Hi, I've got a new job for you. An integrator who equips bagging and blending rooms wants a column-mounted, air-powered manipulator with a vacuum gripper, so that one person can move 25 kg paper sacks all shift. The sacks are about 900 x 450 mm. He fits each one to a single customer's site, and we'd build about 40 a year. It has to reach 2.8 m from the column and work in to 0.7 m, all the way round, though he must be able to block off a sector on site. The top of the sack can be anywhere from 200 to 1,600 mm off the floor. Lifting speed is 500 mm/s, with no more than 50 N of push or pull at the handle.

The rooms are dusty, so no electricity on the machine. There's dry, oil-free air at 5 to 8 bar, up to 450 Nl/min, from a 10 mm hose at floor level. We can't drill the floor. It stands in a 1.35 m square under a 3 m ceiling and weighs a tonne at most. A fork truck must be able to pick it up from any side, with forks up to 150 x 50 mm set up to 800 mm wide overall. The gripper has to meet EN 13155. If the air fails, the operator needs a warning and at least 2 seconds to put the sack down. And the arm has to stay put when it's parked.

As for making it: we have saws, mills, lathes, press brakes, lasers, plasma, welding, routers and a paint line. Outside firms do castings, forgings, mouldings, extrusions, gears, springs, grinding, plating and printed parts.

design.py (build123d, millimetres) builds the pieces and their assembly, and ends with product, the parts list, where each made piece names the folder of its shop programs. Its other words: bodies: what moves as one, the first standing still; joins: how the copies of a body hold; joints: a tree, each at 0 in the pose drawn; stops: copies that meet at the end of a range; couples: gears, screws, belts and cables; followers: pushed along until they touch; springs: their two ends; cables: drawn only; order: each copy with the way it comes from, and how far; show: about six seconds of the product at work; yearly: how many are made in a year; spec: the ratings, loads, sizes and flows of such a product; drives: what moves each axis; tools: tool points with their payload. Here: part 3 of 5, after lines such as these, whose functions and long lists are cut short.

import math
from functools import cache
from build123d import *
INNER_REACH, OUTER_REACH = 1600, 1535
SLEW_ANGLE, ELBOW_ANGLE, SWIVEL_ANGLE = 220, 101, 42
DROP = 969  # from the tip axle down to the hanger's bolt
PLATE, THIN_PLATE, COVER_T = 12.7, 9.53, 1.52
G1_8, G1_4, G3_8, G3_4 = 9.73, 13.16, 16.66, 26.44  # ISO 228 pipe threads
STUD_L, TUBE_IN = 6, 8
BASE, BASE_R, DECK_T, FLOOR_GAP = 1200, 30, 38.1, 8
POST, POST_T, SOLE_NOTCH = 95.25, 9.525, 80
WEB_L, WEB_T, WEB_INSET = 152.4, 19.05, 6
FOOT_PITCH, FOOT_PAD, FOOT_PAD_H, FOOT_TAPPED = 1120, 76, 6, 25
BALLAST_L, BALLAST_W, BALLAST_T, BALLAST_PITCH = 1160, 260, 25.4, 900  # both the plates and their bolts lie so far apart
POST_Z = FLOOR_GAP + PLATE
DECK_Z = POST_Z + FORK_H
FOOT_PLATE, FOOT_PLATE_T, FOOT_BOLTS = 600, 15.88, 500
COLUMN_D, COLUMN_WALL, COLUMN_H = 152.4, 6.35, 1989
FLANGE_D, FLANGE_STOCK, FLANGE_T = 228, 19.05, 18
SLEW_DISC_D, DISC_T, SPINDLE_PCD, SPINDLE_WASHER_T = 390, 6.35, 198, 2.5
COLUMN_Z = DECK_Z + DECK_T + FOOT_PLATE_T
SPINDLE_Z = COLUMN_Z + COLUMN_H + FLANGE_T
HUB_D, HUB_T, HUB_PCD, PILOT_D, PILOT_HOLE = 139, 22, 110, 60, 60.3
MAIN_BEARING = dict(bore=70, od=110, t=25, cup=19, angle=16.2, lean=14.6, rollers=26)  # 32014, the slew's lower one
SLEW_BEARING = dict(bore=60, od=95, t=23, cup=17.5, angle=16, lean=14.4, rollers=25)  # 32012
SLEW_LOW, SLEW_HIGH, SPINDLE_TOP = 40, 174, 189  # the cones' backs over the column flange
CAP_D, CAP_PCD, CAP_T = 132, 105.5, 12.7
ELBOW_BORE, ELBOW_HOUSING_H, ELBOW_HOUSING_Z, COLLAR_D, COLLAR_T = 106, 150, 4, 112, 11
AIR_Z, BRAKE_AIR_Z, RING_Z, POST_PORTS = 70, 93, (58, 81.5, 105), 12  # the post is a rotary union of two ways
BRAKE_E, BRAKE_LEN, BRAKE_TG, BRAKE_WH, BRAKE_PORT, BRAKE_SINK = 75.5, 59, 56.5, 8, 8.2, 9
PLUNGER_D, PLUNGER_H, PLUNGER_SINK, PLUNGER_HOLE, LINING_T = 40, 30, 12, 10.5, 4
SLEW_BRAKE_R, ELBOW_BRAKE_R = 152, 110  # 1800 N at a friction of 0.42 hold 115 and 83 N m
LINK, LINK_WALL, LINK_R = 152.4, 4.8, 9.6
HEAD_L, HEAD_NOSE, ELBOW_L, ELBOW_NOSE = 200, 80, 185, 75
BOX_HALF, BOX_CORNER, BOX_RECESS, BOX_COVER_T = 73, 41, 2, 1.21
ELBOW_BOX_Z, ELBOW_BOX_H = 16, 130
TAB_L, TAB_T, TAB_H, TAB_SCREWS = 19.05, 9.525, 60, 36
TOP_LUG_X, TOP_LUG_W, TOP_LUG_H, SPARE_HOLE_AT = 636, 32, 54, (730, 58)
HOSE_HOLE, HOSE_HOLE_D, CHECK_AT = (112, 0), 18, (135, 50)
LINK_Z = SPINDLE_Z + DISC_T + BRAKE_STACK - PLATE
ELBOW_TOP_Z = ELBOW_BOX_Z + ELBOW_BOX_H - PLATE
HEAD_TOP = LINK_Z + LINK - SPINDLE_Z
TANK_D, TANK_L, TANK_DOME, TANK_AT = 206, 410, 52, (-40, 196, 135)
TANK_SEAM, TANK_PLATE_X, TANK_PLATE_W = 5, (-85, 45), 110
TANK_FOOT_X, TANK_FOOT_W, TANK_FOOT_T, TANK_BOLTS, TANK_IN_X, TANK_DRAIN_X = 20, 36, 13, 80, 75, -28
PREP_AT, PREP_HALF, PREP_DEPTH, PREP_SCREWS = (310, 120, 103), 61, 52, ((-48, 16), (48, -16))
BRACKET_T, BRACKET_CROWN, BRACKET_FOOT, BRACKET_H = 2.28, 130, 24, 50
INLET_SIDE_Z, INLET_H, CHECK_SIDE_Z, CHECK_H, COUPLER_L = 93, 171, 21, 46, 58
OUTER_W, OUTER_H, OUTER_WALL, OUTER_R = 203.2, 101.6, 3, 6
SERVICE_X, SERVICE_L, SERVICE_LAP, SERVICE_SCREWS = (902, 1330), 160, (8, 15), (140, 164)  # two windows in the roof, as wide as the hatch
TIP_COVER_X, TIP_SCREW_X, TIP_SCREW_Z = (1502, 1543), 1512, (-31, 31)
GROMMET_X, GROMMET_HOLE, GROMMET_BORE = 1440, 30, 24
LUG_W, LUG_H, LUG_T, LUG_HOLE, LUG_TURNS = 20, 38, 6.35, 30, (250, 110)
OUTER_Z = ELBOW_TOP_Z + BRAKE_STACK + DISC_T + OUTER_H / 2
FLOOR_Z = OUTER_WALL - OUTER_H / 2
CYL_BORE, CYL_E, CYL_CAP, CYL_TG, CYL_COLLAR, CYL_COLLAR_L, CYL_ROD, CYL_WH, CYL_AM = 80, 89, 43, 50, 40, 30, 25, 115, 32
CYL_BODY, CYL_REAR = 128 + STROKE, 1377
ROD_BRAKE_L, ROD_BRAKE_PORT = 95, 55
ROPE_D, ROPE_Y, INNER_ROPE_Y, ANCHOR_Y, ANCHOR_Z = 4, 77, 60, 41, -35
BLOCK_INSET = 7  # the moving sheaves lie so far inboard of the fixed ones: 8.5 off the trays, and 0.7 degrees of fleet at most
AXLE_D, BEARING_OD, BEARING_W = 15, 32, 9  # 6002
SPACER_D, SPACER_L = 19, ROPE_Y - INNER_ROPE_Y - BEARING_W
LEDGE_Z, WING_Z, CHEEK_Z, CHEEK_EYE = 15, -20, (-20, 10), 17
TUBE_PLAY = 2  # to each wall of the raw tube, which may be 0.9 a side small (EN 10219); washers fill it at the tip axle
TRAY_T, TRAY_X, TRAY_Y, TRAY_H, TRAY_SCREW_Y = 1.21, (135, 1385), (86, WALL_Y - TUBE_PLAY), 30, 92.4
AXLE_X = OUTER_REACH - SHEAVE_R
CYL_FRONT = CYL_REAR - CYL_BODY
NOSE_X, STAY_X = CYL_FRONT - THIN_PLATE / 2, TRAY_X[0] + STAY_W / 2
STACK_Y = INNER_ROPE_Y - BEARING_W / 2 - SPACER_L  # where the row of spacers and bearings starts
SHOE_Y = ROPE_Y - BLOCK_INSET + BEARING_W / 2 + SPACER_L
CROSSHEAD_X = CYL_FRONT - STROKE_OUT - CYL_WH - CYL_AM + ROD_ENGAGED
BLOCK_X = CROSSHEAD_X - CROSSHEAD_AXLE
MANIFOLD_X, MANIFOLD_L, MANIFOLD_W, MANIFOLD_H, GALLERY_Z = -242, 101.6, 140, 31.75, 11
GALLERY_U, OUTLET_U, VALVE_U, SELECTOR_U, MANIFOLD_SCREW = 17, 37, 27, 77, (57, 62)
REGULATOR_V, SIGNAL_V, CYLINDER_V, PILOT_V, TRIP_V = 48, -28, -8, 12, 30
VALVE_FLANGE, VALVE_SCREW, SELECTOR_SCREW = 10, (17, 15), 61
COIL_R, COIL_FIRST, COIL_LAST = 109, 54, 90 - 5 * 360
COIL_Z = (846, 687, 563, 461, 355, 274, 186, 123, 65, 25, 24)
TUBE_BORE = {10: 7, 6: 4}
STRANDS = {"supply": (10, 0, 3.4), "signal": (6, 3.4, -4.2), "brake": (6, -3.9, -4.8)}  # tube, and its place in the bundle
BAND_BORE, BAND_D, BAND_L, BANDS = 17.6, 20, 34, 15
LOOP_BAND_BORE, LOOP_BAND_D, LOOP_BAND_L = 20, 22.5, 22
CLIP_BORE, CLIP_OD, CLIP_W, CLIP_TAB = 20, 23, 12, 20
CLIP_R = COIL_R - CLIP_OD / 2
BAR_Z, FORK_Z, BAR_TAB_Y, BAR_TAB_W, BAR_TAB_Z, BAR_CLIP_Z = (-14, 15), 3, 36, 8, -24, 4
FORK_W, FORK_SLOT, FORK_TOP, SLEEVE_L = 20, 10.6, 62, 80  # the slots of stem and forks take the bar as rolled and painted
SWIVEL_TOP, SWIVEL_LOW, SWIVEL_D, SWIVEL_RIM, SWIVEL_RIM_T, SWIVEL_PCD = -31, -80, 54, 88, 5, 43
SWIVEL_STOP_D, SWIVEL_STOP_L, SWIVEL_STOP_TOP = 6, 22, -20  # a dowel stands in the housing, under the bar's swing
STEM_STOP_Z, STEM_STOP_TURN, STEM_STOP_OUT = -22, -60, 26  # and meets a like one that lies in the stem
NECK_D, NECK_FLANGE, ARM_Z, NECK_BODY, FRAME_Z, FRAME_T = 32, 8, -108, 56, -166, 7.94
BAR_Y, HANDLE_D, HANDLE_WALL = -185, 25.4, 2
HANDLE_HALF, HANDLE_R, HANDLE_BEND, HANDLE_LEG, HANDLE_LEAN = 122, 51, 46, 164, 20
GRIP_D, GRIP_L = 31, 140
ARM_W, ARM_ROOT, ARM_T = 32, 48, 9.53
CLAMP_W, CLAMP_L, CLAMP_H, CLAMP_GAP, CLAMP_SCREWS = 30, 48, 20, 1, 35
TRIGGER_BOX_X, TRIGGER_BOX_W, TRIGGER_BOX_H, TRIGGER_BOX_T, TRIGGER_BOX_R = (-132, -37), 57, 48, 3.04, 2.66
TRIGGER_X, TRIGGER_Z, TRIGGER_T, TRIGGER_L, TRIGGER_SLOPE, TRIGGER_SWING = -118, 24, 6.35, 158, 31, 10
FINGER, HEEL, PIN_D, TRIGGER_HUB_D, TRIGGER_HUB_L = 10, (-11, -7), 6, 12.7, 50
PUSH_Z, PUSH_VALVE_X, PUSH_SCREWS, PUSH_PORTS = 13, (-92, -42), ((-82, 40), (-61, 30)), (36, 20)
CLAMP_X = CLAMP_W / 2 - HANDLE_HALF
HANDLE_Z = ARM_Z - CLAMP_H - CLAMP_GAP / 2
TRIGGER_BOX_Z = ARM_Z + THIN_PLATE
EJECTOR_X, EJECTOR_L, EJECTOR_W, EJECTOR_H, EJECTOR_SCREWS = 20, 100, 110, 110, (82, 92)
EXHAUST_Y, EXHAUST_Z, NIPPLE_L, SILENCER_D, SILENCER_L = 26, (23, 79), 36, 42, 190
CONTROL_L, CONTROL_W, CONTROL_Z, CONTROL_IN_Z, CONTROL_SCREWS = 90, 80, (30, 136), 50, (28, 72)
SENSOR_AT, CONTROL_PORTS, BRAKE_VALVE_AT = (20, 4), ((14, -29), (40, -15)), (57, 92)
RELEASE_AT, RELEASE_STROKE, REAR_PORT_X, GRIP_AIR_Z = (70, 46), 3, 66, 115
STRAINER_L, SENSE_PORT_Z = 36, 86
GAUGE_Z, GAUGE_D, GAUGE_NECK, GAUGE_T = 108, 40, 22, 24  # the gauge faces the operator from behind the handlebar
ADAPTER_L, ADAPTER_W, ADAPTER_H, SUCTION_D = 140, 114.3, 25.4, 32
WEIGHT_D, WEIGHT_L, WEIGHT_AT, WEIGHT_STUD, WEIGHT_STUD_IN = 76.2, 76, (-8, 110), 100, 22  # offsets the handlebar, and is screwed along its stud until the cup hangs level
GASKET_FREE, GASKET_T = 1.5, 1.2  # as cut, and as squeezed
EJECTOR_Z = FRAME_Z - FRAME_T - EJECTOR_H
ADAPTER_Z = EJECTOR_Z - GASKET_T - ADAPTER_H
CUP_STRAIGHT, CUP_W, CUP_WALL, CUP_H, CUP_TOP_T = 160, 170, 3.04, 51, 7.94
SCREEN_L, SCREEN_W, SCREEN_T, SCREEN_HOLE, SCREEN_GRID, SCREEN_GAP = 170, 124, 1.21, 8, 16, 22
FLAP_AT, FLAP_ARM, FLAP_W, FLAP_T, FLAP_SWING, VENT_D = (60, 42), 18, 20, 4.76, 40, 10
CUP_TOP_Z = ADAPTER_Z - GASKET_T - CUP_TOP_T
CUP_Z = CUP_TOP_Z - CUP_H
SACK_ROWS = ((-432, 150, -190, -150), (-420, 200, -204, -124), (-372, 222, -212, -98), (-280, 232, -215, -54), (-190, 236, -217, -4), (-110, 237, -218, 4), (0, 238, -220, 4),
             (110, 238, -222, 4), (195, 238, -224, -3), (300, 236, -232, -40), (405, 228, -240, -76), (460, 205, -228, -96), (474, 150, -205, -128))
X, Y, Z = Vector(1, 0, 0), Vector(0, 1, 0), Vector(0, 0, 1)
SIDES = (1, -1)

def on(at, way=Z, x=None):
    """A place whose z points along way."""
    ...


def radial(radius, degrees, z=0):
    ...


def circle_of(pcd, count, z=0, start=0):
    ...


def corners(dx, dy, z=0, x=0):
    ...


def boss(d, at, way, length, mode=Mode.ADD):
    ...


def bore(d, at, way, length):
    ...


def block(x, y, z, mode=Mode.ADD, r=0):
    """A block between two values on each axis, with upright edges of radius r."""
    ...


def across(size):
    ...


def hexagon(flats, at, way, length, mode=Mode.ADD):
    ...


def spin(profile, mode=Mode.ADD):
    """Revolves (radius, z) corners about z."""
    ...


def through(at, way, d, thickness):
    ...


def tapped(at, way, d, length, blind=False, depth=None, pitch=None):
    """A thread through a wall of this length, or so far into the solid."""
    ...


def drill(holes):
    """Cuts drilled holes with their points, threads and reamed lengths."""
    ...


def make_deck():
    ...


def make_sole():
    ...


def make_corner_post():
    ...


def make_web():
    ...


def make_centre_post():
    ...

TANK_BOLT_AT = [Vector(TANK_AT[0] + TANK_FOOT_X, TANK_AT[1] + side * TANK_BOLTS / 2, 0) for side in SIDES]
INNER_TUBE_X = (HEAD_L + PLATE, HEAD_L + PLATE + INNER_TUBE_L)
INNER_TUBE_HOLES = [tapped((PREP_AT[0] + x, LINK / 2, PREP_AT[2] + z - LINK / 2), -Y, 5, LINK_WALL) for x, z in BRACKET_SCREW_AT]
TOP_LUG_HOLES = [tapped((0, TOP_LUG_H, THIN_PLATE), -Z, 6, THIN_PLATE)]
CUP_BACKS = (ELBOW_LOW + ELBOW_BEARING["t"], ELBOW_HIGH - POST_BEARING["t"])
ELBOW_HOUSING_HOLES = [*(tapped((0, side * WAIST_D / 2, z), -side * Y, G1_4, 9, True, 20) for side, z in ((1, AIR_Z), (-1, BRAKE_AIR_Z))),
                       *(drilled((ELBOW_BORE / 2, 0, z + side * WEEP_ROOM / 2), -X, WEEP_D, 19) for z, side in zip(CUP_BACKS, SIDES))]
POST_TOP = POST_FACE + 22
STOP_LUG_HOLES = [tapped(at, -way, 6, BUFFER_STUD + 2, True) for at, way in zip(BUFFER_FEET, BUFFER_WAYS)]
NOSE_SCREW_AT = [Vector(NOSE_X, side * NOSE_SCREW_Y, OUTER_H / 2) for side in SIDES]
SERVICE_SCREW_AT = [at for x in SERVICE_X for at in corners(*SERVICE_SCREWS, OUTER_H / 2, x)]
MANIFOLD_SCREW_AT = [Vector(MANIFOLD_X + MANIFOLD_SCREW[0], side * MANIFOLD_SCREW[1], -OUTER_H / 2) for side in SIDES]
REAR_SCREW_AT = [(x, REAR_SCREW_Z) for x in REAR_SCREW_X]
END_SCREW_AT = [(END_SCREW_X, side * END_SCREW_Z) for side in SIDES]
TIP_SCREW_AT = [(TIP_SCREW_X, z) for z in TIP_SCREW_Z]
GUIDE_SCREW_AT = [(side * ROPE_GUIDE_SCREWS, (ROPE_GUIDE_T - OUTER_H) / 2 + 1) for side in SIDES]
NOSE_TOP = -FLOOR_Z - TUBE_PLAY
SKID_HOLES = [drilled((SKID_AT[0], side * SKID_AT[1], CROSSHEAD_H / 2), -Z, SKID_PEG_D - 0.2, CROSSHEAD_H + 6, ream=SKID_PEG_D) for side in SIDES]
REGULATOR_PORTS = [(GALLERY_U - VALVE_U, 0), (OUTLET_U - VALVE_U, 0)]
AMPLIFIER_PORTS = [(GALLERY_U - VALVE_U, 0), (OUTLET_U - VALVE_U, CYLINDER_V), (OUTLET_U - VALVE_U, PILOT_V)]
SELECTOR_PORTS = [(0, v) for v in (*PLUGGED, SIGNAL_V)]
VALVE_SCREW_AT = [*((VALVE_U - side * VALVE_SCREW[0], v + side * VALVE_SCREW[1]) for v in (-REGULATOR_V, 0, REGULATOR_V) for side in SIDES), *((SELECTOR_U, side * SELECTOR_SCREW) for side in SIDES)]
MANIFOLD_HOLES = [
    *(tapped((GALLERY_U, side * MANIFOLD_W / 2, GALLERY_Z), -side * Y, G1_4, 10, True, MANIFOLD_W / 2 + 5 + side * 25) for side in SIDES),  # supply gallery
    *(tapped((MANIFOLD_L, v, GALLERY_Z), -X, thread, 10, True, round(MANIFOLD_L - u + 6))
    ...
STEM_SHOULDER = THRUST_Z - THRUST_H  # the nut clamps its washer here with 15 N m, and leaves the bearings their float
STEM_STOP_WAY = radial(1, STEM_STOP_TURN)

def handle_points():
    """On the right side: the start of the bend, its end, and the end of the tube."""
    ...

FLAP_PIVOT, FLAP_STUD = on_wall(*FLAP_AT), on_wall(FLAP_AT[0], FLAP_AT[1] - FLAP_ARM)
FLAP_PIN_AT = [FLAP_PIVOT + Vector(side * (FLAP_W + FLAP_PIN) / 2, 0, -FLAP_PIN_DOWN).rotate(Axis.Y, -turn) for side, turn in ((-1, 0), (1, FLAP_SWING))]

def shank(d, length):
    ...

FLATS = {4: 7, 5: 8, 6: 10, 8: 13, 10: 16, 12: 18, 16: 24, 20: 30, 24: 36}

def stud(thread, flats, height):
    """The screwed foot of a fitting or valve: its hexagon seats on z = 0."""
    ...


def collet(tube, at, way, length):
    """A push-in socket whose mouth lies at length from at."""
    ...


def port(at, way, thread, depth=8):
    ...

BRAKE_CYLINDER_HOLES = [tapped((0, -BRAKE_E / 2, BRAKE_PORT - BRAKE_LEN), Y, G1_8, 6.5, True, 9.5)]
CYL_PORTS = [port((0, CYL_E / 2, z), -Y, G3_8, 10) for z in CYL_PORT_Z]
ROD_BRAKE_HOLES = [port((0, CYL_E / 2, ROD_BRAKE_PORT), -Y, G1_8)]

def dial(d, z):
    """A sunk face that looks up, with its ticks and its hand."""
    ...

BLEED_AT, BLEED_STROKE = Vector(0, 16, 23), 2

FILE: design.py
def bleed_button():
    with BuildPart() as button:
        spin([(0, -KNOB_STEM), (2, -KNOB_STEM), (2, BLEED_STROKE), (4.5, BLEED_STROKE), (4.5, 5), (3.5, 6), (0, 6)])
    return button.part


def inlet_swivel():
    with BuildPart() as swivel:
        shank(12, 12)
        hexagon(24, (0, 0, 0), Z, 10)
        boss(14, (0, 0, 0), Z, INLET_SIDE_Z - 30)
        hexagon(24, Z * (INLET_SIDE_Z - 40), Z, 20)
        boss(26, Z * (INLET_SIDE_Z - 20), Z, 34)
        hexagon(20, Z * (INLET_SIDE_Z + 14), Z, 14)
        boss(20, Z * (INLET_SIDE_Z + 28), Z, 18)
        collet(10, Z * INLET_SIDE_Z, X, 36)
        bore(8, Z * INLET_SIDE_Z, Z, 14)
        bore(12.06, Z * (INLET_SIDE_Z + 14), Z, 32)
    return swivel.part


def inlet_spindle():
    with BuildPart() as spindle:
        boss(12, Z * (INLET_SIDE_Z + 14), Z, 33)
        collet(10, Z * (INLET_SIDE_Z + 46), Z, INLET_H - INLET_SIDE_Z - 46)
        bore(8, Z * INLET_SIDE_Z, Z, 47)
    return spindle.part


def check_valve():
    with BuildPart() as valve:
        shank(8, 10)
        hexagon(22, (0, 0, 0), Z, 32)
        collet(10, Z * CHECK_SIDE_Z, Z, CHECK_H - CHECK_SIDE_Z)
        collet(10, Z * CHECK_SIDE_Z, X, 30)
    return valve.part


PREP_MODULE, PREP_HIGH = 30.5, 26  # the shut-off valve lies at +x, the filter regulator at -x
BOWL_Z, BOWL_THREAD = -48, 36
PREP_HOLES = [*(port((side * PREP_HALF, 0, 0), -side * X, G1_4) for side in SIDES), tapped((-PREP_MODULE, 0, BOWL_Z), Z, BOWL_THREAD, 10, True, 24, 1.5)]


def preparation_unit():
    with BuildPart() as unit:
        for side in SIDES:
            block(sorted((side * 1.5, side * PREP_HALF)), across(PREP_DEPTH), across(2 * PREP_HIGH), r=5)
        block(across(8), across(PREP_DEPTH - 10), across(40))
        for d, z in ((50, 50), (38, 84)):
            boss(d, -X * PREP_MODULE, Z, z)
        boss(50, -X * PREP_MODULE, -Z, -BOWL_Z)
        boss(12, X * PREP_MODULE, Z, PREP_HIGH + 16)
        for d, z in ((40, 38), (22, 98)):
            boss(d, X * PREP_MODULE, -Z, z)
        boss(30, (-PREP_MODULE, PREP_DEPTH / 2, 4), Y, 10)  # gauge
        bore(9, -X * PREP_HALF, X, 2 * PREP_HALF)
        for x, z in PREP_SCREWS:
            bore(5.5, (x, -PREP_DEPTH / 2, z), Y, PREP_DEPTH)
        drill(PREP_HOLES)
    return unit.part


def shut_off_knob():
    with BuildPart() as knob:
        block(across(56), across(48), (0, 8), r=5)
        spin([(0, 8), (24, 8), (22, 38), (18, 43), (0, 43)])
        block((-33, 33), across(8), (8, 24))
        bore(12.06, (0, 0, 0), Z, 17)
        bore(7, (28, -4, 16), Y, 8)  # for a padlock
    return knob.part


def filter_bowl():
    with BuildPart() as bowl:
        spin([(0, -100), (15, -100), (15, 8), (BOWL_THREAD / 2, 8), (BOWL_THREAD / 2, 0), (21, 0), (21, -104), (13, -116), (13, -122), (17, -122), (17, -136), (13, -136), (13, -230), (0, -230)])
    return bowl.part


TANK_BOSS = 3
TANK_FOOT_Z = PLATE - TANK_AT[2]
TANK_HOLES = [port((TANK_L / 2 + TANK_BOSS, 0, 0), -X, G1_4, 7), *(port((x, 0, -TANK_D / 2 - TANK_BOSS), Z, G1_4, 7) for x in (TANK_IN_X, TANK_DRAIN_X)),
              *(tapped((TANK_FOOT_X, side * TANK_BOLTS / 2, TANK_FOOT_Z), Z, 8, TANK_FOOT_T, True, TANK_FOOT_T + 3) for side in SIDES)]


def tank_shape(inset, mode):
    straight, r = TANK_L / 2 - TANK_DOME, TANK_D / 2 - inset
    with BuildSketch() as half:
        Rectangle(2 * straight, 2 * r)
        with Locations((straight, 0), (-straight, 0)):
            Ellipse(TANK_DOME - inset, r)
        split(bisect_by=Plane.XZ)
    revolve(half.sketch, Axis.X, mode=mode)


def receiver():
    with BuildPart() as tank:
        tank_shape(0, Mode.ADD)
        foot = (TANK_FOOT_X - TANK_FOOT_W / 2, TANK_FOOT_X + TANK_FOOT_W / 2)
        block(foot, across(TANK_BOLTS + 44), (TANK_FOOT_Z, TANK_FOOT_Z + TANK_FOOT_T))
        for side in SIDES:
            block(foot, sorted((side * (TANK_BOLTS / 2 + 18), side * (TANK_BOLTS / 2 + 22))), (TANK_FOOT_Z, -30))
        for side in SIDES:
            with Locations(on(X * side * (TANK_L / 2 - TANK_DOME - TANK_SEAM), X)):
                Torus(TANK_D / 2 - 1.5, TANK_SEAM / 2)  # welds of the two ends
        with BuildSketch(Plane.YZ.offset(TANK_PLATE_X[0])):
            Circle(TANK_D / 2 + 2)
            Rectangle(TANK_PLATE_W, TANK_D, align=(Align.CENTER, Align.MIN), mode=Mode.INTERSECT)  # saddle for the vessel's plate
        extrude(amount=TANK_PLATE_X[1] - TANK_PLATE_X[0])
        tank_shape(2, Mode.SUBTRACT)
        for hole in TANK_HOLES[:3]:
            boss(22, hole["at"], Vector(hole["along"]), 8)
        boss(16, -X * (TANK_L / 2 - 1), -X, 12)  # safety valve
        drill(TANK_HOLES)
    return tank.part


def drain_cock():
    with BuildPart() as cock:
        stud(G1_4, 16, 6)
        boss(13, Z * 6, Z, 24)
        boss(12, Z * 23, X, 91)
        block((36, 62), across(17), (14.5, 31.5), r=3)
        block((38, 60), across(6), (31.5, 41))
        bore(5, -Z * STUD_L, Z, STUD_L + 25)
        bore(6, Z * 23, X, 91)
    return cock.part


def valve_flange(screws, ports, size):
    block(across(size[0]), across(size[1]), (0, VALVE_FLANGE), r=3)
    for u, v in screws:
        bore(4.5, (u, v, 0), Z, VALVE_FLANGE)
    for u, v in ports:
        bore(5, (u, v, 0), Z, VALVE_FLANGE - 2)


FLANGE_SCREWS = [(-side * VALVE_SCREW[0], side * VALVE_SCREW[1]) for side in SIDES]


@cache
def regulator():
    with BuildPart() as valve:
        valve_flange(FLANGE_SCREWS, REGULATOR_PORTS, (44, 39))
        spin([(0, VALVE_FLANGE), (17, VALVE_FLANGE), (17, 40), (11, 56), (11, 62), (14, 62), (13, 88), (0, 88)])
    return valve.part


def amplifier():
    with BuildPart() as valve:
        valve_flange(FLANGE_SCREWS, AMPLIFIER_PORTS, (44, 39))
        spin([(0, VALVE_FLANGE), (17, VALVE_FLANGE), (17, 54), (12, 62), (0, 62)])
    return valve.part


def selector():
    with BuildPart() as valve:
        valve_flange([(0, side * SELECTOR_SCREW) for side in SIDES], SELECTOR_PORTS, (26, 2 * SELECTOR_SCREW + 12))
        block(across(22), across(2 * SELECTOR_SCREW - 12), (VALVE_FLANGE, 32), r=2)
    return valve.part


EJECTOR_HOLES = [*(tapped(at, way, 6, 14, True) for z, way in ((0, Z), (EJECTOR_H, -Z)) for at in corners(*EJECTOR_SCREWS, z)),
                 *(tapped((-EJECTOR_L / 2, side * EXHAUST_Y, z), X, G3_4, 12, True, 24) for side in SIDES for z in EXHAUST_Z),
                 *(tapped((EJECTOR_L / 2, side * CONTROL_SCREWS[0], CONTROL_SCREWS[1]), -X, 6, 12, True) for side in SIDES)]


def seam(x, width, z):
    """The joint between a housing and its end plate, on both flanks."""
    for side in SIDES:
        block((x - 0.4, x + 0.4), sorted((side * (width / 2 - 0.6), side * width / 2)), z, Mode.SUBTRACT)


def ejector():
    with BuildPart() as body:
        block(across(EJECTOR_L), across(EJECTOR_W), (0, EJECTOR_H), r=4)
        for side in SIDES:
            seam(side * (EJECTOR_L / 2 - 5), EJECTOR_W, (0, EJECTOR_H))
        block((-34, 30), across(EJECTOR_W - 36), (10, EJECTOR_H - 16), Mode.SUBTRACT)  # the nozzle cartridges lie here
        bore(SUCTION_D, (0, 0, 0), Z, 12)
        bore(8, (EJECTOR_L / 2, 0, CONTROL_IN_Z), -X, 22)
        bore(5, (EJECTOR_L / 2, SENSOR_AT[1], SENSE_PORT_Z), -X, 22)  # vacuum to the sensing valve, and blow-off
        drill(EJECTOR_HOLES)
    return body.part


NIPPLE_HOLES = [tapped((0, 0, NIPPLE_L), -Z, G3_4, 12, True, 20)]


@cache
def exhaust_nipple():
    with BuildPart() as nipple:
        shank(G3_4, 10)
        boss(30, (0, 0, 0), Z, 10)
        hexagon(34, Z * 10, Z, NIPPLE_L - 16)
        boss(SILENCER_D - 2, Z * (NIPPLE_L - 6), Z, 6)
        bore(19, -Z * 10, Z, NIPPLE_L + 10)
        drill(NIPPLE_HOLES)
    return nipple.part


@cache
def silencer():
    r = SILENCER_D / 2
    with BuildPart() as body:
        shank(G3_4, 10)
        spin([(0, 0), (r - 2, 0), (r, 2), (r, SILENCER_L - 3), (r - 3, SILENCER_L), (0, SILENCER_L)])
        bore(19, -Z * 10, Z, SILENCER_L + 10)
    return body.part


REAR_PORTS = [port((x, CONTROL_W / 2, z), -Y, G1_8) for x, z in ((REAR_PORT_X, GRIP_AIR_Z), (REAR_PORT_X, SENSE_PORT_Z), (SENSOR_AT[0], SENSE_PORT_Z), (REAR_PORT_X, CONTROL_IN_Z))]  # grip air twice, vacuum and supply
GAUGE_PORT = port((SENSOR_AT[0], -CONTROL_W / 2, GAUGE_Z), Y, G1_8)
CONTROL_HOLES = [port((CONTROL_L, 0, CONTROL_IN_Z), -X, G1_4), *(port((x, -CONTROL_W / 2, z), Y, G1_8) for x, z in (BRAKE_VALVE_AT, RELEASE_AT)),
                 *(port((*at, CONTROL_Z[1]), -Z, G1_8) for at in (SENSOR_AT, *CONTROL_PORTS)), *REAR_PORTS, GAUGE_PORT]


def control_valve():
    with BuildPart() as valve:
        block((0, CONTROL_L), across(CONTROL_W), CONTROL_Z, r=5)
        for side in SIDES:
            bore(6.6, (0, side * CONTROL_SCREWS[0], CONTROL_SCREWS[1]), X, CONTROL_L)
        bore(8, Z * CONTROL_IN_Z, X, CONTROL_L)
        bore(5, (0, SENSOR_AT[1], SENSE_PORT_Z), X, SENSOR_AT[0] + 3)
        bore(4, (*SENSOR_AT, SENSE_PORT_Z), Z, CONTROL_Z[1] - SENSE_PORT_Z)
        for hole in REAR_PORTS[2:]:
            bore(4, hole["at"], -Y, CONTROL_W / 2 - 2)
        bore(3, GAUGE_PORT["at"], Y, CONTROL_W / 2 + SENSOR_AT[1])
        seam(CONTROL_L - 8, CONTROL_W, CONTROL_Z)
        drill(CONTROL_HOLES)
    return valve.part


STRAINER_HOLES = [port((0, 0, STRAINER_L), -Z, G1_4)]


def strainer():
    with BuildPart() as body:
        shank(G1_4, STUD_L)
        spin([(0, 0), (13, 0), (15, 2), (15, STRAINER_L - 14), (10, STRAINER_L - 6), (10, STRAINER_L), (0, STRAINER_L)])
        bore(8, -Z * STUD_L, Z, STRAINER_L + STUD_L)
        drill(STRAINER_HOLES)
    return body.part


SENSOR_AXIS, SENSOR_REACH, RELEASE_SEAT, RELEASE_TOP = 12, 24, 19, 26


def sensing_valve():
    """Vacuum comes up its stud; grip air enters from +y, and leaves toward -x as the load signal."""
    with BuildPart() as valve:
        stud(G1_8, 14, 5)
        spin([(0, 5), (10, 5), (10, 19), (8, 19), (8, 21), (13, 21), (13, 37), (10, 40), (0, 40)])
        for way in (Y, -X):
            collet(6, Z * SENSOR_AXIS + way * 6, way, SENSOR_REACH - 6)
        bore(3, -Z * STUD_L, Z, STUD_L + 8)
    return valve.part


def release_valve():
    """Its collar stands over the button, so that only a fingertip reaches this."""
    with BuildPart() as valve:
        stud(G1_8, 14, 5)
        spin([(0, 5), (9, 5), (9, 14), (12, 16), (12, RELEASE_TOP + 3), (10.5, RELEASE_TOP + 3), (10.5, RELEASE_SEAT), (0, RELEASE_SEAT)])
        bore(6.06, Z * RELEASE_SEAT, -Z, KNOB_STEM + RELEASE_STROKE)
        bore(3, -Z * STUD_L, Z, STUD_L + RELEASE_SEAT)
    return valve.part


def release_button():
    low, under = RELEASE_SEAT - KNOB_STEM, RELEASE_SEAT + RELEASE_STROKE
    with BuildPart() as button:
        spin([(0, low), (3, low), (3, under), (10, under), (10, RELEASE_TOP - 1), (9, RELEASE_TOP), (0, RELEASE_TOP)])
    return button.part


def vacuum_gauge():
    with BuildPart() as gauge:
        stud(G1_8, 14, GAUGE_NECK)
        boss(GAUGE_D, Z * GAUGE_NECK, Z, GAUGE_T)
        dial(GAUGE_D - 4, GAUGE_NECK + GAUGE_T)
    return gauge.part


VACUUM_WHISTLE_L = 46


def vacuum_whistle():
    """Grip air enters its end, and blows it unless the vacuum at its stud holds its valve shut."""
    with BuildPart() as body:
        stud(G1_8, 14, 6)
        spin([(0, 6), (12, 6), (12, 16), (8, 18), (8, 32), (0, 32)])
        collet(6, Z * 28, Z, VACUUM_WHISTLE_L - 28)
        block((4, 9), across(16), (21, 25), Mode.SUBTRACT)
        bore(3, -Z * STUD_L, Z, STUD_L + 10)
    return body.part


def whistle():
    with BuildPart() as body:
        stud(G1_8, 14, 6)
        spin([(0, 6), (8, 6), (8, 26), (5, 28), (5, 44), (0, 44)])
        block((2, 6), across(10), (32, 36), Mode.SUBTRACT)
    return body.part


def relief_valve():
    with BuildPart() as valve:
        stud(G1_4, 18, 8)
        spin([(0, 8), (9, 8), (9, 26), (12, 26), (12, 46), (6, 52), (3, 56), (0, 56)])
    return valve.part


BRAKE_VALVE_AXIS, BRAKE_VALVE_HALF, KNOB_STROKE, KNOB_STEM = 15, 17, 4, 8
BRAKE_VALVE_HOLES = [port((-BRAKE_VALVE_HALF, 0, BRAKE_VALVE_AXIS), X, G1_8, 6.5)]


def brake_valve():
    with BuildPart() as valve:
        stud(G1_8, 13, 5)
        block(across(2 * BRAKE_VALVE_HALF), across(20), (5, 2 * BRAKE_VALVE_AXIS - 5), r=2)
        bore(6.06, (BRAKE_VALVE_HALF, 0, BRAKE_VALVE_AXIS), -X, KNOB_STEM + KNOB_STROKE)
        collet(6, Z * BRAKE_VALVE_AXIS, Y, 24)
        bore(3, -Z * STUD_L, Z, STUD_L + BRAKE_VALVE_AXIS + 1)
        drill(BRAKE_VALVE_HOLES)
    return valve.part


def brake_knob():
    with BuildPart() as knob:
        spin([(0, -KNOB_STEM), (3, -KNOB_STEM), (3, KNOB_STROKE), (5, KNOB_STROKE), (5, 7), (10, 9), (10, 15), (7, 18), (0, 18)])
    return knob.part


PUSH_FRONT = TRIGGER_BOX_T - TRIGGER_BOX_W / 2
PUSH_HOLES = [tapped((x, PUSH_FRONT, z), Y, 4, 8, True) for x, z in PUSH_SCREWS]
PUSH_SOCKET, PUSH_STROKE = 10, 2.5


def trigger_valve():
    with BuildPart() as valve:
        block(PUSH_VALVE_X, (PUSH_FRONT, 8), (6, TRIGGER_BOX_H - 2))
        bore(6.1, (PUSH_VALVE_X[0], 0, PUSH_Z), X, PUSH_SOCKET + PUSH_STROKE)
        for z in PUSH_PORTS:
            collet(6, (PUSH_VALVE_X[1] - 8, -8, z), X, 14)
        drill(PUSH_HOLES)
    return valve.part


def trigger_plunger():
    with BuildPart() as plunger:
        boss(6, (TRIGGER_X + FINGER, 0, PUSH_Z), X, PUSH_VALVE_X[0] + PUSH_SOCKET - TRIGGER_X - FINGER)
    return plunger.part


def air_coupler():
    with BuildPart() as coupler:
        spin([(0, 0), (12, 0), (13.5, 1.5), (13.5, 24), (11, 26), (0, 26)])
        hexagon(21, Z * 26, Z, 12)
        collet(10, Z * 2, Z, COUPLER_L - 2)
        bore(12, (0, 0, 0), Z, 20)
    return coupler.part


# ---------------------------------------------------------------- ropes, hoses and small fittings, as sold

ROPE_STUD = (-65, -20, 35)  # the swage's end, and both ends of the thread, from the bulkhead's face


@cache
def rope_stud():
    swage, start, end = ROPE_STUD
    with BuildPart() as body:
        spin([(0, swage), (3, swage), (3.6, swage + 3), (3.6, start), (4, start), (4, end - 0.6), (3.4, end), (0, end)])
        bore(ROPE_D + 0.1, Z * swage, Z, 36)
    return body.part


@cache
def rope_fork():
    """The pin lies along x, on z = 0. The rope's shank is screwed into the barrel and locked: here the ropes are matched under load, from the floor."""
    top, half = FORK_TOP - FORK_Z, FORK_W / 2
    with BuildPart() as fork:
        boss(FORK_W - 2, -X * half, X, FORK_W)
        block(across(FORK_W), across(FORK_W - 2), (0, 28))
        spin([(0, 28), (8.5, 28), (6, top - 5), (3.5, top - 5), (3.5, top + 14), (0, top + 14)])
        hexagon(FLATS[8], Z * top, -Z, 5)
        block(across(FORK_SLOT), across(FORK_W), (-half, BAR_Z[1] + 3), Mode.SUBTRACT)
        bore(8.2, -X * half, X, FORK_W)
        bore(ROPE_D + 0.1, Z * (top + 14), -Z, 36)
    return fork.part


@cache
def rope_sleeve():
    with BuildPart() as sleeve:
        spin([(3.4, 0), (4.5, 0), (4.5, 16), (3.5, 24), (3.5, SLEEVE_L), (2.1, SLEEVE_L), (2.1, 14), (3.4, 14)])
    return sleeve.part


def grommet(hole, way, wall):
    out, inside = hole / 2, way / 2
    with BuildPart() as body:
        spin([(inside, -wall - 2), (out + 0.3, -wall - 2), (out + 1.2, -wall), (out, -wall), (out, 0), (out + 4, 0), (out + 3, 2.5), (inside, 2.5)])
    return body.part


CLIP_BAND = (CLIP_OD - CLIP_BORE) / 2


@cache
def p_clip():
    """Its screw lies along z, and the eye hangs at -y."""
    eye = Vector(-CLIP_W / 2, -CLIP_TAB, CLIP_OD / 2)
    with BuildPart() as clip:
        block(across(CLIP_W), (-CLIP_TAB - 1, 7), (0, CLIP_BAND))
        boss(CLIP_OD - 0.1, eye, X, CLIP_W)
        bore(CLIP_BORE, eye, X, CLIP_W)
        bore(5.3, (0, 0, 0), Z, CLIP_BAND)
    return clip.part


COIL_TOP = DROP - OUTER_H / 2 - LUG_HOLE - CLIP_TAB
COIL_TURNS = (LUG_TURNS[1] + 8, COIL_LAST - 8)
COIL_KNOTS = [(LUG_TURNS[1] + 40, COIL_TOP), (LUG_TURNS[1] - 22, COIL_TOP), *((COIL_FIRST - 180 * k, z) for k, z in enumerate(COIL_Z))]


def coil_middle(turn):
    """The middle of the bundle at this azimuth, which falls as the coil goes down."""
    def straight(at):
        return next((z0 + (z1 - z0) * (at - a0) / (a1 - a0) for (a0, z0), (a1, z1) in zip(COIL_KNOTS, COIL_KNOTS[1:]) if at >= a1), COIL_Z[-1])
    return radial(COIL_R, turn, sum(straight(turn + k) for k in range(-18, 19, 2)) / 19)


def coil_point(strand, turn):
    """A point of one tube, and the way down it."""
    way, out = (coil_middle(turn - 1) - coil_middle(turn + 1)).normalized(), radial(1, turn)
    return coil_middle(turn) + out * STRANDS[strand][1] + way.cross(out) * STRANDS[strand][2], way


def two_arcs(start, end):
    """A smooth way from one point and heading to the next."""
    (a, p), (b, q) = start, end
    along, turn = (b - a).dot(p + q), 2 * (1 - p.dot(q))
    middle = (a + b + (p - q) * (math.sqrt(along ** 2 + turn * (b - a).length ** 2) - along) / turn) / 2
    return [Edge.make_tangent_arc(a, p, middle), Edge.make_tangent_arc(b, -q, middle)]


def hose(edges, start, way, inside, outside):
    with BuildSketch(Plane(origin=start, z_dir=way, x_dir=way.cross(Z)), mode=Mode.PRIVATE) as section:
        Circle(outside / 2)
        Circle(inside / 2, mode=Mode.SUBTRACT)
    sweep(Plane(origin=start, z_dir=way, x_dir=way.cross(Z)) * section.sketch_local, Wire(edges), clean=False)


def coil_strand(strand, bands=0):
    (first, last), tube = COIL_TURNS, STRANDS[strand][0]
    points = [coil_point(strand, first + (last - first) * k / 40) for k in range(41)]
    with BuildPart() as coil:
        hose([arc for pair in zip(points, points[1:]) for arc in two_arcs(*pair)], *points[0], TUBE_BORE[tube], tube)
        for k in range(bands):
            turn, half = first + (last - first) * (k + 0.45) / bands, math.degrees(BAND_L / 2 / COIL_R)
            arc = Edge.make_three_point_arc(*[coil_middle(turn + side * half) for side in (1, 0, -1)])
            hose([arc], arc @ 0, arc % 0, BAND_BORE, BAND_D)
    return coil.part


CLAMP_HOLES = [tapped((0, side * CLAMP_SCREWS / 2, -CLAMP_GAP / 2), -Z, 6, CLAMP_H - 2) for side in SIDES]


@cache
def clamp_half(side):
    with BuildPart() as half:
        block(across(CLAMP_W), across(CLAMP_L), sorted((side * CLAMP_GAP / 2, side * (CLAMP_GAP / 2 + CLAMP_H))), r=2)
        bore(HANDLE_D, -X * CLAMP_W / 2, X, CLAMP_W)
        drill(CLAMP_HOLES if side < 0 else [through((0, hole["at"][1], 0), Z, 6.6, CLAMP_H) for hole in CLAMP_HOLES])
    return half.part


GRIP_END = 4


@cache
def grip():
    """The tube's end lies on z = 0."""
    r, inside = GRIP_D / 2, HANDLE_D / 2 - 0.3
    with BuildPart() as body:
        spin([(0, 0), (inside, 0), (inside, GRIP_END - GRIP_L), (r - 1, GRIP_END - GRIP_L), (r, GRIP_END - GRIP_L + 1), (r, GRIP_END - 3), (r - 3, GRIP_END), (0, GRIP_END)])
    return body.part


KNOB_HOLES = [tapped((0, 0, 0), Z, 5, 8, True, 11)]


def ball_knob():
    with BuildPart() as knob:
        with Locations((0, 0, 7)):
            Sphere(8)
        split(bisect_by=Plane.XY)
        drill(KNOB_HOLES)
    return knob.part

def sack():
    def bulge(value, power):
        return math.copysign(abs(value) ** power, value)
    turns = [math.radians(15 * k) for k in range(24)]
    with BuildPart() as bag:
        for x, half, low, top in SACK_ROWS:
            with BuildSketch(Plane.YZ.offset(x)):
                with BuildLine():
                    Spline(*[(half * bulge(math.cos(t), 0.55), (top + low) / 2 + (top - low) / 2 * bulge(math.sin(t), 1.8 if t < math.pi else 0.5)) for t in turns], periodic=True)
                make_face()
        loft()
        split(bisect_by=Plane.XY, keep=Keep.BOTTOM)
    return bag.part


# ---------------------------------------------------------------- frames of the links

FLIP = Rot(180, 0, 0)
UPRIGHT = Plane.XZ.location  # a plate stands up, and its thickness runs to -y
WORLD = Location()
SPINDLE = Pos(0, 0, SPINDLE_Z)
HEAD = SPINDLE * Rot(0, 0, SLEW_ANGLE)
INNER = Pos(0, 0, LINK_Z) * Rot(0, 0, SLEW_ANGLE)
ELBOW_BOX = INNER * Pos(INNER_REACH, 0, ELBOW_BOX_Z) * Rot(0, 0, 180)
ELBOW = INNER * Pos(INNER_REACH, 0, ELBOW_HOUSING_Z)
PIVOT = ELBOW * Rot(0, 0, ELBOW_ANGLE)
OUTER = INNER * Pos(INNER_REACH, 0, OUTER_Z) * Rot(0, 0, ELBOW_ANGLE)
HANGER = OUTER * Pos(OUTER_REACH, 0, -DROP)
TOOL = HANGER * Rot(0, 0, SWIVEL_ANGLE)
BRAKES = [INNER * Pos(SLEW_BRAKE_R, 0, PLATE) * Rot(0, 180, 0), INNER * Pos(INNER_REACH - ELBOW_BRAKE_R, 0, ELBOW_TOP_Z)]
TANK, PREP = INNER * Pos(TANK_AT), INNER * Pos(PREP_AT)
CYLINDER = OUTER * on((CYL_FRONT, 0, 0), -X, Z)
MANIFOLD = OUTER * Pos(MANIFOLD_X, 0, FLOOR_Z)
HANDLE = TOOL * Pos(0, BAR_Y, HANDLE_Z) * Rot(90 - HANDLE_LEAN, 0, 0)
TRIGGER_BOX = TOOL * Pos(0, BAR_Y, TRIGGER_BOX_Z)
TRIGGER_PIN = TRIGGER_BOX * on((TRIGGER_X, -TRIGGER_BOX_W / 2, TRIGGER_Z), Y)
EJECTOR = TOOL * Pos(EJECTOR_X, 0, EJECTOR_Z)
CONTROL = EJECTOR * Pos(EJECTOR_L / 2, 0, 0)
BRAKE_VALVE = CONTROL * on((BRAKE_VALVE_AT[0], -CONTROL_W / 2, BRAKE_VALVE_AT[1]), -Y, X + Z)
CUP = TOOL * Pos(0, 0, CUP_Z)
FLAP = CUP * Pos(FLAP_PIVOT) * UPRIGHT
MAIN_SEAT, SLEW_SEAT = Pos(0, 0, SLEW_LOW + MAIN_BEARING["t"]) * FLIP, Pos(0, 0, SLEW_HIGH - SLEW_BEARING["t"])
ELBOW_SEAT, POST_SEAT = Pos(0, 0, CUP_BACKS[0]) * FLIP, Pos(0, 0, CUP_BACKS[1])
STOP_LUG = ELBOW_BOX * Pos(0, 0, ELBOW_BOX_H)
ROD_BRAKE = CYLINDER * Pos(0, 0, THIN_PLATE)
TOP_LUG = INNER * on((TOP_LUG_X, 0, LINK), Y, -X)
SHEAVES = [OUTER * on((x, side * (y - inset), 0), side * Y) for x, inset in ((BLOCK_X, BLOCK_INSET), (AXLE_X, 0)) for y in (INNER_ROPE_Y, ROPE_Y) for side in SIDES]
SWIVEL_BEARING = HANGER * Pos(0, 0, SWIVEL_TOP - BEARING_W)
LUGS = [OUTER * on(Vector(OUTER_REACH, 0, -OUTER_H / 2) + radial(CLIP_R - LUG_T, turn), radial(1, turn), radial(1, turn + 90)) for turn in LUG_TURNS]
CLAMPS = [TOOL * Pos(x, BAR_Y, HANDLE_Z) for x in (0, CLAMP_X)]
VALVES = [MANIFOLD * Pos(VALVE_U, v, MANIFOLD_H) for v in (-REGULATOR_V, REGULATOR_V, 0)]
TAB_Y = BOX_HALF - BOX_RECESS - BOX_COVER_T - TAB_T / 2
BOX_ENDS = [INNER * Pos(HEAD_L - TAB_L / 2, 0, LINK / 2), ELBOW_BOX * Pos(ELBOW_L - TAB_L / 2, 0, ELBOW_BOX_H / 2)]
COUPLER_AT, COUPLER_WAY = Vector(425, 920, 13.5), radial(1, 100)
BRAKE_KNOB = BRAKE_VALVE * on((BRAKE_VALVE_HALF, 0, BRAKE_VALVE_AXIS), X)
SHUT_OFF = PREP * Pos(PREP_MODULE, 0, PREP_HIGH)
SENSOR = CONTROL * Pos(*SENSOR_AT, CONTROL_Z[1])
RELEASE = CONTROL * on((RELEASE_AT[0], -CONTROL_W / 2, RELEASE_AT[1]), -Y)
WEIGHT = TOOL * on((*WEIGHT_AT, ADAPTER_Z + ADAPTER_H / 2), Y)
STEM_NUT = TOOL * Pos(0, 0, STEM_SHOULDER - 2.5) * FLIP
RETURN_ENDS = [Vector(x, 0, PUSH_Z) for x in (PUSH_VALVE_X[0], TRIGGER_X + FINGER)]
KNOB_STUD_L = 25
# The three hoses from the grommet to the first clip: place, heading, and the way that is out of the loop
BUNDLE = (((GROMMET_X, 0, OUTER_H / 2 - 4), Z, -X), ((GROMMET_X, 0, OUTER_H / 2 + 4), Z, -X), ((1482, 0, 93), X, Z), ((1558, 5, 69), (1, 0.1, -0.45), X + 2 * Z), ((1611, 25, 12), (0.25, 0.1, -1), X),
          ((1612, 21, -26), (-0.2, -0.3, -0.95), X - Y * 0.1), ((1599, -20, -71), (-0.25, -0.85, -0.5), X - Y * 0.3 + Z * 0.3), ((1585, -66, -89), (-0.4, -0.85, -0.25), X - Y * 0.6 + Z * 1.5))


def seated(frame, hole, x=None, lift=0):
    """The place of a screw or fitting in the mouth of a hole, or so far over it."""
    way = -Vector(hole["along"])
    return frame * on(Vector(hole["at"]) + way * lift, way, x)


def on_both_walls(places, out):
    return [OUTER * on((x, side * (OUTER_W / 2 + out), z), side * Y) for x, z in places for side in SIDES]


def front_port(v):
    return MANIFOLD * on((MANIFOLD_L, v, GALLERY_Z), X)


# Where the copies of a piece go; a screw's z points out of its hole
AT = {
    "Corner post": [Rot(0, 0, 90 * k) * Pos(BASE / 2 - POST, BASE / 2 - POST, POST_Z) for k in range(4)],
    "Web": [Rot(0, 0, 90 * k) * Pos((BASE - WEB_L) / 2 - WEB_INSET, 0, POST_Z) for k in range(4)],
    "Foot pad": [Pos(at) for at in corners(FOOT_PITCH, FOOT_PITCH)],
    "Foot stud": [Pos(at) for at in corners(FOOT_PITCH, FOOT_PITCH)],
    "Foot nut": [on(at, -Z) for at in corners(FOOT_PITCH, FOOT_PITCH, DECK_Z)],
    "Gusset": [Rot(0, 0, 45 + 90 * k) * Pos(COLUMN_D / 2, THIN_PLATE / 2, COLUMN_Z) * UPRIGHT for k in range(4)],
    "Column washer": [Pos(at) for at in corners(FOOT_BOLTS, FOOT_BOLTS, COLUMN_Z)],
    "Column bolt": [Pos(at) for at in corners(FOOT_BOLTS, FOOT_BOLTS, COLUMN_Z + 4)],
    "Ballast": [Pos(0, side * BALLAST_PITCH / 2, DECK_Z + DECK_T) for side in SIDES],
    "Ballast bolt": [Pos(at) for at in corners(BALLAST_PITCH, BALLAST_PITCH, DECK_Z + DECK_T + BALLAST_T)],
    "Spindle washer": [SPINDLE * on(at, -Z) for at in circle_of(SPINDLE_PCD, 6, -FLANGE_T, 30)],
    "Spindle bolt": [SPINDLE * on(at, -Z) for at in circle_of(SPINDLE_PCD, 6, -FLANGE_T - SPINDLE_WASHER_T, 30)],
    "Cap screw": [HEAD * Pos(at) for at in circle_of(CAP_PCD, 6, HEAD_TOP + CAP_T, 30)],
    "Link flange": [INNER * on((x, 0, LINK / 2), X, Y) for x in (HEAD_L, INNER_TUBE_X[1])],
    "Cover tab": [end * Pos(0, side * TAB_Y, 0) * Rot(90 - 90 * side, 0, 0) for end in BOX_ENDS for side in SIDES],
    "Box cover screw": [end * on((0, side * (BOX_HALF - BOX_RECESS), up * TAB_SCREWS / 2), side * Y) for end in BOX_ENDS for side in SIDES for up in SIDES],
    "Brake cylinder": BRAKES,
    "Brake rod": BRAKES,
    "Brake guide": [brake * Pos(0, 0, PLATE) for brake in BRAKES],
    "Brake screw": [brake * on(at, -Z) for brake in BRAKES for at in corners(BRAKE_TG, BRAKE_TG, BRAKE_SINK - BRAKE_LEN)],
    "Buffer": [*(seated(STOP_LUG, hole) for hole in STOP_LUG_HOLES), seated(TOP_LUG, TOP_LUG_HOLES[0])],
    "Clinch nut": [PREP * on((x, -PREP_DEPTH / 2 - BRACKET_T, z), -Y) for x, z in PREP_SCREWS],
    "Brake plunger": [brake * Pos(0, 0, BRAKE_WH) for brake in BRAKES],
    "Plunger screw": [brake * Pos(0, 0, BRAKE_WH + PLUNGER_H - PLUNGER_SINK) for brake in BRAKES],
    "Brake lining": [brake * Pos(0, 0, BRAKE_WH + PLUNGER_H) for brake in BRAKES],
    "Bracket screw": [seated(INNER * Pos(0, 0, LINK / 2), hole, lift=BRACKET_T) for hole in INNER_TUBE_HOLES],
    "Preparation screw": [PREP * on((x, PREP_DEPTH / 2, z), Y) for x, z in PREP_SCREWS],
    "Receiver bolt": [INNER * on(at, -Z) for at in TANK_BOLT_AT],
    "Main elbow": [seated(PREP, PREP_HOLES[0], Z), seated(TANK, TANK_HOLES[0], Z), seated(ELBOW, ELBOW_HOUSING_HOLES[0], -X), PIVOT * on((0, POST_PORTS, POST_TOP), Z, -X),
                   *(seated(MANIFOLD, hole, X) for hole in MANIFOLD_HOLES[:2]), CONTROL * on((CONTROL_L + STRAINER_L, 0, CONTROL_IN_Z), X, Z), seated(TANK, TANK_HOLES[1], X)],
    "Union elbow": [seated(ELBOW, ELBOW_HOUSING_HOLES[1], -X), PIVOT * on((0, -POST_PORTS, POST_TOP), Z, radial(1, -55))],
    "Union O-ring": [PIVOT * Pos(0, 0, z) for z in RING_Z],
    "Post screw": [OUTER * Pos(at) for at in circle_of(HUB_PCD, 6, FLOOR_Z + PLATE, 30)],
    "Coil lug": LUGS,
    "Hose clip": [*(lug * Pos(0, -LUG_HOLE, LUG_T) for lug in LUGS), HANGER * on((0, CLIP_R, BAR_CLIP_Z), Y, X)],
    "Hose band": [OUTER * on(at, way) * Pos(0, 0, -LOOP_BAND_L / 2) for at, way, _ in (BUNDLE[3], *BUNDLE[5:])],
    "Link cover screw": on_both_walls(REAR_SCREW_AT + END_SCREW_AT + TIP_SCREW_AT, COVER_T),
    "Service cover": [OUTER * Pos(x, 0, OUTER_H / 2) for x in SERVICE_X],
    "Service cover screw": [OUTER * Pos(at + Z * COVER_T) for at in SERVICE_SCREW_AT],
    "Rope guide screw": [OUTER * on((TIP_COVER_X[1] + COVER_T, y, z), X) for y, z in GUIDE_SCREW_AT],
    "Manifold screw": [OUTER * on(at, -Z) for at in MANIFOLD_SCREW_AT],
    "Manifold plug": [front_port(side * REGULATOR_V) for side in SIDES],
    "Signal fitting": [front_port(SIGNAL_V), seated(CONTROL, REAR_PORTS[0]), *(CONTROL * Pos(*at, CONTROL_Z[1]) for at in CONTROL_PORTS), seated(CONTROL, REAR_PORTS[1])],
    "Pilot regulator": VALVES[:2],
    "Valve screw": [MANIFOLD * Pos(u, v, MANIFOLD_H + VALVE_FLANGE) for u, v in VALVE_SCREW_AT],
    "Cylinder screw": [CYLINDER * on(at, -Z) for at in corners(CYL_TG, CYL_TG, -CYL_BODY - PLATE)],
    "Rod brake screw": [ROD_BRAKE * Pos(at) for at in corners(CYL_TG, CYL_TG, ROD_BRAKE_L)],
    "Roof skid": [seated(OUTER * Pos(CROSSHEAD_X, 0, 0), hole) for hole in SKID_HOLES],
    "Cheek": [OUTER * Pos(AXLE_X, y, 0) * UPRIGHT for y in (STACK_Y, THIN_PLATE - STACK_Y)],
    "Sheave": SHEAVES,
    "Sheave circlip": [place * Pos(0, 0, BEARING_W / 2) for place in SHEAVES],
    "Bearing outer ring": [*(place * Pos(0, 0, -BEARING_W / 2) for place in SHEAVES), SWIVEL_BEARING],
    "Bearing inner ring": [*(place * Pos(0, 0, -BEARING_W / 2) for place in SHEAVES), SWIVEL_BEARING],
    "Spacer": [*(place * Pos(0, 0, -BEARING_W / 2 - SPACER_L) for place in SHEAVES), *(place * Pos(0, 0, BEARING_W / 2) for place in SHEAVES[2:4])],
    "End spacer": [place * Pos(0, 0, BEARING_W / 2) for place in SHEAVES[6:]],
    "Shoe": [OUTER * on((BLOCK_X, side * SHOE_Y, 0), side * Y, -side * X) for side in SIDES],
    "Rope stud": [OUTER * on((CYL_REAR, side * ANCHOR_Y, ANCHOR_Z), X, Z) for side in SIDES],
    "Stud nut": [OUTER * on((x, side * ANCHOR_Y, ANCHOR_Z), way, Z) for x, way in ((CYL_REAR, -X), (CYL_REAR + PLATE, X), (CYL_REAR + PLATE + 6.8, X)) for side in SIDES],
    "Tray screw": [OUTER * Pos(x, side * TRAY_SCREW_Y, LEDGE_Z + TRAY_T) for x in (STAY_X, NOSE_X) for side in SIDES],
    "Axle screw": on_both_walls([(AXLE_X, 0)], 0),
    "Axle washer": on_both_walls([(AXLE_X, 0)], -OUTER_WALL - TUBE_PLAY),
    "Nose screw": [OUTER * Pos(at.X, at.Y, NOSE_TOP + 12) for at in NOSE_SCREW_AT],
    "Nose nut": [OUTER * Pos(at) for at in NOSE_SCREW_AT],
    "Swivel stop": [HANGER * on(STEM_STOP_WAY * (STEM_STOP_OUT - SWIVEL_STOP_L) + Z * STEM_STOP_Z, STEM_STOP_WAY), TOOL * Pos(SWIVEL_PCD / 2, 0, SWIVEL_STOP_TOP - SWIVEL_STOP_L)],
    "Rope fork": [HANGER * Pos(0, side * ROPE_Y, FORK_Z) for side in SIDES],
    "Rope sleeve": [HANGER * Pos(0, side * ROPE_Y, FORK_TOP) for side in SIDES],
    "Fork screw": [HANGER * on((FORK_W / 2, side * ROPE_Y, FORK_Z), X) for side in SIDES],
    "Fork nut": [HANGER * on((-FORK_W / 2, side * ROPE_Y, FORK_Z), -X) for side in SIDES],
    "Swivel screw": [TOOL * Pos(at) for at in circle_of(SWIVEL_PCD, 4, SWIVEL_TOP, 45)],
    "Clamp top": CLAMPS,
    "Clamp bottom": CLAMPS,
    "Clamp screw": [TOOL * Pos(x, BAR_Y + side * CLAMP_SCREWS / 2, z) for x, z in ((0, ARM_Z + ARM_T), (CLAMP_X, TRIGGER_BOX_Z + TRIGGER_BOX_T)) for side in SIDES],
    "Grip": [HANDLE * on((side * handle_points()[2].X, handle_points()[2].Y, 0), radial(1, side * (90 - HANDLE_BEND) - 90)) for side in SIDES],
    "Trigger valve screw": [seated(TRIGGER_BOX, hole, lift=TRIGGER_BOX_T) for hole in PUSH_HOLES],
    "Ejector screw": [TOOL * Pos(at) for at in corners(*EJECTOR_SCREWS, FRAME_Z, EJECTOR_X)],
    "Exhaust nipple": [seated(EJECTOR, hole, Z) for hole in EJECTOR_HOLES[8:12]],
    "Silencer": [seated(EJECTOR, hole, Z, NIPPLE_L) for hole in EJECTOR_HOLES[8:12]],
    "Control valve screw": [seated(EJECTOR, hole, lift=CONTROL_L) for hole in EJECTOR_HOLES[12:]],
    "Gasket": [TOOL * Pos(0, 0, z - (GASKET_T + GASKET_FREE) / 2) for z in (EJECTOR_Z, ADAPTER_Z)],
    "Screen spacer": [TOOL * on(at, -Z) for at in corners(*EJECTOR_SCREWS, CUP_TOP_Z, EJECTOR_X)],
    "Cup screw": [TOOL * on(at, -Z) for at in corners(*EJECTOR_SCREWS, CUP_TOP_Z - SCREEN_GAP - SCREEN_T, EJECTOR_X)],
    "Flap stop": [CUP * on(at + Y * 3, -Y) for at in FLAP_PIN_AT],
    "Flap nut": [CUP * on(FLAP_PIVOT + Y * CUP_WALL, Y), FLAP * Pos(0, -FLAP_ARM, FLAP_T)],
}
AT["Clip screw"] = [clip * Pos(0, 0, CLIP_BAND) for clip in AT["Hose clip"]]
INLET = HEAD * Pos(0, 0, HEAD_TOP + CAP_T) * Rot(0, 0, 180)
CHECK_VALVE = INNER * Pos(*CHECK_AT, LINK) * Rot(0, 0, 45)
FILTER_FITTING = seated(PREP, PREP_HOLES[1])
TRIP_VALVE = MANIFOLD * on((MANIFOLD_L, TRIP_V, GALLERY_Z), X, Z)
BRAKE_ELBOW, BRAKE_TEE = seated(BRAKES[0], BRAKE_CYLINDER_HOLES[-1], -X), seated(BRAKES[1], BRAKE_CYLINDER_HOLES[-1], X)
OVERSPEED_VALVE, BLOCKING_VALVE = (seated(CYLINDER, hole, Z) for hole in CYL_PORTS)
BLEED_BUTTON = BLOCKING_VALVE * on(BLEED_AT, Y)
QUICK_EXHAUST = seated(ROD_BRAKE, ROD_BRAKE_HOLES[0], -Z)
VACUUM_WHISTLE = seated(CONTROL, REAR_PORTS[2], -Z)
COUPLER = on(COUPLER_AT, COUPLER_WAY)

if __name__ == "__main__":
    assembly = Compound(children=[
        Pos(0, 0, FLOOR_GAP) * make_sole(),  # Sole-1
        *[place * make_corner_post() for place in AT["Corner post"]],  # Corner post
        *[place * make_web() for place in AT["Web"]],  # Web
        Pos(0, 0, POST_Z) * make_centre_post(),  # Centre post-1
        Pos(0, 0, DECK_Z) * make_deck(),  # Deck-1
